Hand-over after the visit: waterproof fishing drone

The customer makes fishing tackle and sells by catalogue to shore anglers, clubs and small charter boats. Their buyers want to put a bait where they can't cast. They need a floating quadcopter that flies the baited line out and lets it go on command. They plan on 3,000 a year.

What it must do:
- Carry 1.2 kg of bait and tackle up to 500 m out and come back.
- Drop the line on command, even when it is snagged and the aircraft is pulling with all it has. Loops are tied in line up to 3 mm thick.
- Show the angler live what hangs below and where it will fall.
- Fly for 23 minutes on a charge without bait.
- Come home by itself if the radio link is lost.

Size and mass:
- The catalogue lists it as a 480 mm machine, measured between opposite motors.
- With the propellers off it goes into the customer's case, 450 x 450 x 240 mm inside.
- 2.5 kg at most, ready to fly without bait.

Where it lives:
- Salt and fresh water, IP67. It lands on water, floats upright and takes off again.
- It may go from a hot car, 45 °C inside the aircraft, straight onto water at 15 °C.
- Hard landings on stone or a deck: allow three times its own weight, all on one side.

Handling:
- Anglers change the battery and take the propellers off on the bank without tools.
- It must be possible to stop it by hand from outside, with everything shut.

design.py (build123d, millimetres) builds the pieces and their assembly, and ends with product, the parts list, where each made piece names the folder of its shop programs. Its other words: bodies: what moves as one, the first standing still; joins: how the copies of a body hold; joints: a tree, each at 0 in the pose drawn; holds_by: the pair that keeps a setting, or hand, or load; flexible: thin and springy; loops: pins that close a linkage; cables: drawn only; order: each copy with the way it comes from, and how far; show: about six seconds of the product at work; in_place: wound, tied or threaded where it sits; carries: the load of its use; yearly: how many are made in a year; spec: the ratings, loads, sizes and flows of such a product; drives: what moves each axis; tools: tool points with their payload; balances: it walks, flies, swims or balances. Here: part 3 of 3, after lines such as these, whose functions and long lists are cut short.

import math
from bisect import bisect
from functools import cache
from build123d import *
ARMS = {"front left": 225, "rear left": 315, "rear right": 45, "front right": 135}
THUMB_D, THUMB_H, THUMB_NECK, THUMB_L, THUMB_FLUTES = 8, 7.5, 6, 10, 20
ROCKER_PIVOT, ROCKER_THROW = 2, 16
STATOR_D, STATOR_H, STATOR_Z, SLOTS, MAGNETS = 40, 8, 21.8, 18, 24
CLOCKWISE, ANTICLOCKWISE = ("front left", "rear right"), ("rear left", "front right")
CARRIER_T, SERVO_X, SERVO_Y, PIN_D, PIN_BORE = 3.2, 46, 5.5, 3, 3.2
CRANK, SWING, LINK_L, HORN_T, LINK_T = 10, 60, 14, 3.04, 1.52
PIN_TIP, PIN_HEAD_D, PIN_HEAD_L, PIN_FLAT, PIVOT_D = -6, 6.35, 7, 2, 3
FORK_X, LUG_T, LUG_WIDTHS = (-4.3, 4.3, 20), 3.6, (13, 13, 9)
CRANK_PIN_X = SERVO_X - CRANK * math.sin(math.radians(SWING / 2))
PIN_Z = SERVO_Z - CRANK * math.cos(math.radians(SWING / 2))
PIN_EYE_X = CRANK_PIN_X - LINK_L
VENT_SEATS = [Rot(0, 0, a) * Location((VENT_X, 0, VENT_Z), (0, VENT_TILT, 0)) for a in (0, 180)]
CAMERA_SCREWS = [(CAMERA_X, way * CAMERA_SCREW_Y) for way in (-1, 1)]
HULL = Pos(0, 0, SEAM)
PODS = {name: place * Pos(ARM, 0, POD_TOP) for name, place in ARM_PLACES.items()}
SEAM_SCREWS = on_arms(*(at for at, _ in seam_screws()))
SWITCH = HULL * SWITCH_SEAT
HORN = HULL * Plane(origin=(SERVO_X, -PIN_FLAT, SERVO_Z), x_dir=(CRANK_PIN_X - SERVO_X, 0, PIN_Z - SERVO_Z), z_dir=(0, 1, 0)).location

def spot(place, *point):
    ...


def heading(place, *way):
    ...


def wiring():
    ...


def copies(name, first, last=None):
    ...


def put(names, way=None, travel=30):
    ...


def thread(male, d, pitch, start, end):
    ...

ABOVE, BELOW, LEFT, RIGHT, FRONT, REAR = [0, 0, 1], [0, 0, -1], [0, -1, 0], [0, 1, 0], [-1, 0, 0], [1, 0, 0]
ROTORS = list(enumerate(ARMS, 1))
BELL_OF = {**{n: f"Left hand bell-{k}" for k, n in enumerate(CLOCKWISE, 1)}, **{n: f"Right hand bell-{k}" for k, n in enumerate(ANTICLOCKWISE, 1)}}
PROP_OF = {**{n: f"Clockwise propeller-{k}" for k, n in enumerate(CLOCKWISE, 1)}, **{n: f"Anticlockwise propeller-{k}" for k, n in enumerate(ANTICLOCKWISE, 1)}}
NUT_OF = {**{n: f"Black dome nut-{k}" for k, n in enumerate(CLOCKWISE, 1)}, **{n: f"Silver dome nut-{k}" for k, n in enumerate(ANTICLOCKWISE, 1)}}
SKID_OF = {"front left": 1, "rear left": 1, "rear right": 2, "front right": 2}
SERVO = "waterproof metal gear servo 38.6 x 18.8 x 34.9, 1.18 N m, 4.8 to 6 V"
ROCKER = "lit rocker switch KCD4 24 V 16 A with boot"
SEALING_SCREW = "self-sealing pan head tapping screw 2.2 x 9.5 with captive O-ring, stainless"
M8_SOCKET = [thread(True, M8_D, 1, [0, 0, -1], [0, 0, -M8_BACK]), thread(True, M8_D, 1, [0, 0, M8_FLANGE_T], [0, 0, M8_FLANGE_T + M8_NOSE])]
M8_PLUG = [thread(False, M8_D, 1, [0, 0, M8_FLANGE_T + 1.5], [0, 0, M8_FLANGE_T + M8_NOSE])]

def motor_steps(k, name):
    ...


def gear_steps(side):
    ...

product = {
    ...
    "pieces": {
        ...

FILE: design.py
        "Pivot screw": {"bought": "shoulder screw M2, shoulder 3 x 1.7, stainless", "material": "stainless steel", "finish": "stainless steel", "threads": [thread(True, 2, 0.4, [0, 0, 0], [0, 0, -3])]},
        "Thumb screw": {"bought": "knurled thumb screw M3 x 10, stainless", "material": "stainless steel", "finish": "stainless steel", "threads": [thread(True, 3, 0.5, [0, 0, 0], [0, 0, -THUMB_L])]},
        "Insert": {"bought": "INSERT M3x5"},
        "Motor O-ring": {"bought": "ORING 25x1.5"},
        "Boss O-ring": {"bought": SEALING_SCREW, "material": "silicone", "finish": "black rubber"},
        "Belly O-ring": {"bought": "ORING 9x1"},
        "Belly nut": {"bought": "ISO4035 M8x1", "material": "stainless steel", "finish": "stainless steel"},
        **{f"{name} socket": {"bought": f"M8 panel socket with lead, {poles} poles, 4 A, IP68, stainless", "material": "stainless steel", "finish": "stainless steel", "grams": 6, "threads": M8_SOCKET} for name, poles in (("Servo", 3), ("Camera", 4))},
        **{f"{name} plug": {"bought": f"M8 angled plug moulded on its lead, {poles} poles, 4 A, IP68", "material": "PVC", "finish": "black plastic", "grams": 5, "threads": M8_PLUG} for name, poles in (("Servo", 3), ("Camera", 4))},
        "Motor plug": {"bought": "MR30 connector, male, 3 poles, 30 A", "material": "PA6", "finish": "yellow plastic", "grams": 1.5},
        "Switch plug": {"bought": "3-way housing with 6.3 mm flag receptacles", "material": "PA6", "finish": "white plastic", "grams": 3},
        "Satellite socket": {"bought": "latching panel receptacle, 6-way, 1.25 pitch", "material": "PA6", "finish": "white plastic", "grams": 0.4},
        "Satellite plug": {"bought": "latching cable plug, 6-way, 1.25 pitch", "material": "PA6", "finish": "white plastic", "grams": 0.4},
        "Vent membrane": {"bought": "self-adhesive ePTFE breathing membrane, 24 mm, high flow, 3 l/min a cm2 at 7 kPa", "material": "PTFE", "finish": "#141414 plastic", "grams": 0.1},
        "Switch body": {"bought": ROCKER, "material": "PA6", "finish": "black plastic", "grams": 12},
        "Rocker": {"bought": ROCKER, "material": "PC", "finish": "#2fd0a0 plastic", "grams": 2},
        "Switch boot": {"bought": ROCKER, "material": "silicone", "finish": "clear", "grams": 1},
        # Hovering with the rated bait it carries 7 A and loses about 1.3 W, which its fins shed at 30 K over the hull's air
        "Speed controller": {"bought": "brushless speed controller 40 A, 6 cells, coated, with MR30 motor socket", "material": "FR4", "finish": "green plastic", "grams": 27},
        "Flight controller": {"bought": "multirotor flight controller 5 V with inertial unit and barometer", "material": "ABS", "finish": "red plastic", "grams": 28},
        "Radio receiver": {"bought": "radio receiver 2.4 GHz, 10 channels, 5 V", "material": "ABS", "finish": "black plastic", "grams": 10},
        "Video transmitter": {"bought": "Wi-Fi video transmitter 5 GHz, 5 V 3 W, with finned heat sink", "material": "aluminium", "finish": "black anodised", "grams": 25},
        "Satellite module": {"bought": "satellite receiver with patch antenna and compass, 5 V", "material": "FR4", "finish": "green plastic", "grams": 18},
        "Battery": {"bought": "lithium polymer battery 22.2 V 4500 mAh 25C", "material": "PVC", "finish": "blue plastic", "grams": 650},
        "Battery strap": {"bought": "hook and loop strap 20 x 250", "material": "fabric", "finish": "black fabric", "grams": 4, "flexible": True},
        "Battery socket": {"bought": "XT90 connector, male, 90 A", "material": "PA6", "finish": "yellow plastic", "grams": 7},
        "Battery plug": {"bought": "XT90 connector, female, 90 A", "material": "PA6", "finish": "yellow plastic", "grams": 7},
        "Servo case": {"bought": SERVO, "material": "PA6", "finish": "black plastic", "grams": 48},
        "Servo output": {"bought": SERVO, "material": "stainless steel", "finish": "stainless steel", "grams": 2, "threads": [thread(False, 3, 0.5, [0, 0, 0.3], [0, 0, 7])]},
        "Camera": {"bought": "waterproof 4K camera 5 V, 150 degree lens, electronic stabilisation, sealed case and window", "material": "aluminium", "finish": "black paint", "grams": 35, "threads": [thread(False, 2.5, 0.45, [0, y, 0], [0, y, -5]) for _, y in CAMERA_SCREWS]},
    },
    "bodies": {
        "frame": ["Lower shell-1"],
        **{f"{name} rotor": [BELL_OF[name], PROP_OF[name], NUT_OF[name], *(f"{piece}-{k}" for piece in ("Motor shaft", "Magnet ring", "Shaft clip")), *(copy for piece in ("Set screw", "Bearing inner ring", "Shim") for copy in copies(piece, 2 * k - 1, 2 * k))] for k, name in ROTORS},
        "horn": ["Servo horn-1", "Servo output-1", "Horn washer-1", "Horn screw-1", "Pivot screw-1"],
        "link": ["Release link-1"],
        "pin": ["Release pin-1", "Pivot screw-2"],
        "rocker": ["Rocker-1"],
    },
    # Every machine screw but the thumb screws is set with threadlocker, which isn't listed as a join
    "joins": [
        *([name, "Upper shell-1", "press"] for name in copies("Insert", 6) + copies("Motor grommet", 4)),
        *([name, "Lower shell-1", "press"] for name in copies("Insert", 7, 21)),
        ["Switch body-1", "Upper shell-1", "snap"],
        ["Switch gasket-1", "Upper shell-1", "glue"],
        *([name, "Hatch-1", "glue"] for name in ["Mast-1", "Hatch gasket-1", "Satellite socket-1", *copies("Vent cover", 2)]),
        ["Satellite module-1", "Mast-1", "glue"],
        ["Antenna cap-1", "Mast-1", "glue"],
        *(join for k, name in ROTORS for join in (
            [f"Stator-{k}", f"Motor pedestal-{k}", "glue"],
            [f"Magnet ring-{k}", BELL_OF[name], "glue"],
            [f"Motor shaft-{k}", BELL_OF[name], "press"],
            [f"Shaft clip-{k}", f"Motor shaft-{k}", "snap"],
            *([ring, f"Motor pedestal-{k}", "press"] for ring in copies("Bearing outer ring", 2 * k - 1, 2 * k)),
            *([ring, f"Motor shaft-{k}", "press"] for ring in copies("Bearing inner ring", 2 * k - 1, 2 * k)),
            [NUT_OF[name], PROP_OF[name], "press"],
            [f"Leg-{k}", f"Leg socket-{k}", "glue"],
            [f"Leg-{k}", f"Skid corner-{k}", "glue"],
            [f"Skid-{SKID_OF[name]}", f"Skid corner-{k}", "glue"],
            [f"Foam pad-{k}", "Battery tray-1", "glue"])),
        *([foam, module, "glue"] for foam, module in zip(copies("Foam pad", 4), ("Flight controller-1", "Flight controller-1", "Radio receiver-1", "Video transmitter-1"))),
        ["Battery plug-1", "Battery socket-1", "press"],
        ["Switch plug-1", "Switch body-1", "press"],
        ["Satellite plug-1", "Satellite socket-1", "press"],
        *([f"Motor plug-{k}", f"Speed controller-{k}", "press"] for k, _ in ROTORS),
        *(["Battery strap-1", name, "tie"] for name in ("Battery-1", "Battery tray-1", "Battery socket-1")),
    ],
    "joints": [
        *({"name": f"{name} rotor", "type": "hinge", "on": "frame", "moves": f"{name} rotor", "at": spot(PODS[name], 0, 0, STATOR_Z), "axis": ABOVE} for name in ARMS),
        {"name": "release servo", "type": "hinge", "on": "frame", "moves": "horn", "at": HORN.position, "axis": LEFT, "range": [0, SWING]},
        {"name": "release link", "type": "hinge", "on": "horn", "moves": "link", "at": spot(HULL, CRANK_PIN_X, -PIN_FLAT - LINK_T / 2, PIN_Z), "axis": LEFT},
        {"name": "release pin", "type": "slide", "on": "frame", "moves": "pin", "at": spot(HULL, FORK_X[1], 0, PIN_Z), "axis": REAR, "range": [0, 2 * (SERVO_X - CRANK_PIN_X)]},
        {"name": "rocker", "type": "hinge", "on": "frame", "moves": "rocker", "at": spot(SWITCH, 0, 0, ROCKER_PIVOT), "axis": heading(SWITCH, 0, 1, 0), "range": [0, ROCKER_THROW], "holds_by": ["Switch body-1", "Rocker-1"]},
    ],
    "loops": [{"between": ["link", "pin"], "at": spot(HULL, PIN_EYE_X, -PIN_FLAT - LINK_T / 2, PIN_Z), "axis": LEFT}],
    "drives": [
        *({"joint": f"{name} rotor", "by": [f"Stator-{k}", f"Magnet ring-{k}"], "rated": 0.2, "peak": 0.35, "speed": 7200 * 6} for k, name in ROTORS),
        {"joint": "release servo", "by": ["Servo case-1", "Servo output-1"], "rated": 0.98, "peak": 1.18, "speed": 430},
    ],
    "tools": [{"on": "Release pin-1", "at": spot(HULL, 0, 0, PIN_Z), "payload_kg": 1.2}],
    "balances": True,

    # 22.2 V rail: battery, 112 A at most, by XT90 and 12 AWG to the power board, with an 80 A fuse and transistors that switch
    #   all that follows. The lit rocker alone works their gates, by a three-core lead, so it cuts every drive and a low battery cuts none.
    #   Four 16 AWG pairs, 15 A peak each, feed the 40 A speed controllers; each has an MR30 plug with three phase wires to its stator and a
    #   signal lead from the flight controller, which reads the battery's voltage, warns at 21.6 V and lands the aircraft at 20.4 V.
    # 5 V control rail, 2 A, from the power board: flight controller (and through it receiver and, by the plug in the hatch, satellite module).
    # 5 V video rail, 2 A, from a regulator of its own that bears a short: video transmitter (and through it and the 4-pole belly socket the camera).
    # 6 V servo rail, 3 A, from a third regulator: release servo, by the 3-pole belly socket; its pulses come through the power board from the controller.
    # The small plugs on board and modules and the battery's balance lead are left undrawn
    "cables": wiring(),
    "order": [
        *(step for k, name in ROTORS for step in motor_steps(k, name)),
        # The motors' wires are drawn through their grommets here, and get their plugs while this half lies open
        {"group": "top", "steps": [
            put("Upper shell-1"),
            put(copies("Insert", 6) + copies("Motor grommet", 4), ABOVE, 12),
            put("Switch gasket-1", heading(SWITCH, 0, 0, 1), 10),
            put([f"@{name} motor" for name in ARMS], ABOVE, 12),
            put(copies("Motor O-ring", 4), BELOW, 20),
            put(copies("Backing plate", 4), BELOW, 20),
            put(copies("Motor screw", 16), BELOW, 25)]},
        {"group": "switch", "steps": [put(["Switch body-1", "Rocker-1", "Switch boot-1"]), put("Switch plug-1", heading(SWITCH, 0, 0, -1), 12)]},
        {"group": "tray", "steps": [
            put("Battery tray-1"),
            put(copies("Foam pad", 4), ABOVE, 25),
            put(["Flight controller-1", "Radio receiver-1", "Video transmitter-1"], ABOVE, 25)]},
        {"group": "hatch", "steps": [
            put("Hatch-1"),
            *(put(f"{piece}-{k}", heading(seat, 0, 0, 1), 8) for k, seat in enumerate(VENT_SEATS, 1) for piece in ("Vent membrane", "Vent cover")),
            put("Mast-1", ABOVE, 12),
            put("Satellite socket-1", ABOVE, 42),
            put("Satellite module-1", ABOVE, 12),
            put("Antenna cap-1", ABOVE, 12),
            put("Hatch gasket-1", BELOW, 15),
            put("Satellite plug-1", BELOW, 30)]},
        {"group": "release", "steps": [
            put("Release carrier-1"),
            put("Release pin-1", REAR, 40),
            put(["Servo case-1", "Servo output-1"], RIGHT, 40),
            put(copies("Servo screw", 4), RIGHT, 30),
            put("Servo horn-1", LEFT, 12),
            put("Horn washer-1", LEFT, 12),
            put("Horn screw-1", LEFT, 12),
            put("Release link-1", LEFT, 12),
            put(copies("Pivot screw", 2), LEFT, 12),
            put("Camera-1", BELOW, 12),
            put(copies("Camera screw", 2), ABOVE, 12)]},
        gear_steps(1),
        gear_steps(2),
        put("Lower shell-1"),
        put(copies("Insert", 7, 21), BELOW, 12),
        put(copies("Belly O-ring", 2), BELOW, 12),
        put(["Servo socket-1", "Camera socket-1"], BELOW, 15),
        put(copies("Belly nut", 2), ABOVE, 15),
        # The board comes with its branches and the XT90's lead soldered on. Its four small leads are plugged in before the tray is lowered over them.
        put(["Power board-1", *copies("Speed controller", 4)], ABOVE, 45),
        put(copies("Board screw", 12), ABOVE, 50),
        put("@tray", ABOVE, 30),
        put(copies("Tray screw", 4), ABOVE, 30),
        put("Seam gasket-1", ABOVE, 10),
        # The upper shell is held 150 mm up while the motors are plugged in; as it comes down, their loops are drawn inward through the hatch
        put(copies("Motor plug", 4), ABOVE, 30),
        put("@top", ABOVE, 150),
        put(copies("Seam screw", len(SEAM_SCREWS)) + copies("Boss O-ring", len(SEAM_SCREWS)), BELOW, 40),
        # The rocker is plugged on outside its cut-out, and then snapped in
        put("@switch", heading(SWITCH, 0, 0, 1), 35),
        put(["@gear 1", "@gear 2", "@release"], BELOW, 30),
        put(copies("Socket screw", 12) + copies("Carrier screw", 3), BELOW, 15),
        put(["Servo plug-1", "Camera plug-1"], BELOW, 10),
        # The pack comes with its plug; the aircraft's socket is pushed onto that above the pack
        {"group": "pack", "steps": [put("Battery-1"), put("Battery plug-1", ABOVE, 15)]},
        put("@pack", ABOVE, 70),
        {"put": ["Battery socket-1"], "path": [[-9, 0, 0], [0, 0, 30]]},
        # The strap is threaded through the tray before that goes in, and only closed here
        {"put": ["Battery strap-1"], "in_place": "threaded"},
        put("@hatch", ABOVE, 20),
        put(copies("Thumb screw", 6), ABOVE, 15),
        put([f"@{name} propeller" for name in ARMS], ABOVE, 20),
    ],
    "show": [
        {"move": {"rocker": ROCKER_THROW}, "seconds": 0.3},
        {"move": {"rocker": 0}, "seconds": 0.3},
        {"move": {f"{name} rotor": 1080 * (-1 if name in CLOCKWISE else 1) for name in ARMS}, "seconds": 2.5, "steady": True},
        {"move": {"release servo": SWING, **{f"{name} rotor": 1800 * (-1 if name in CLOCKWISE else 1) for name in ARMS}}, "seconds": 1.5, "steady": True},
        {"move": {"release servo": 0, **{f"{name} rotor": 2520 * (-1 if name in CLOCKWISE else 1) for name in ARMS}}, "seconds": 1.5, "steady": True},
    ],
    "carries": [{"on": ["Release pin-1"], "newtons": 12}],
    "spec": {
        "grams": 2250, "volts": 22.2, "watts": 210, "ip": 67, "run_hours": 0.38, "size": [None, None, 210],
        # A snagged line takes all the thrust that the aircraft's weight leaves.
        "loads": [{"on": "Release pin-1", "newtons": 45, "way": BELOW, "at": spot(HULL, 0, 0, PIN_Z)}],
    },
}
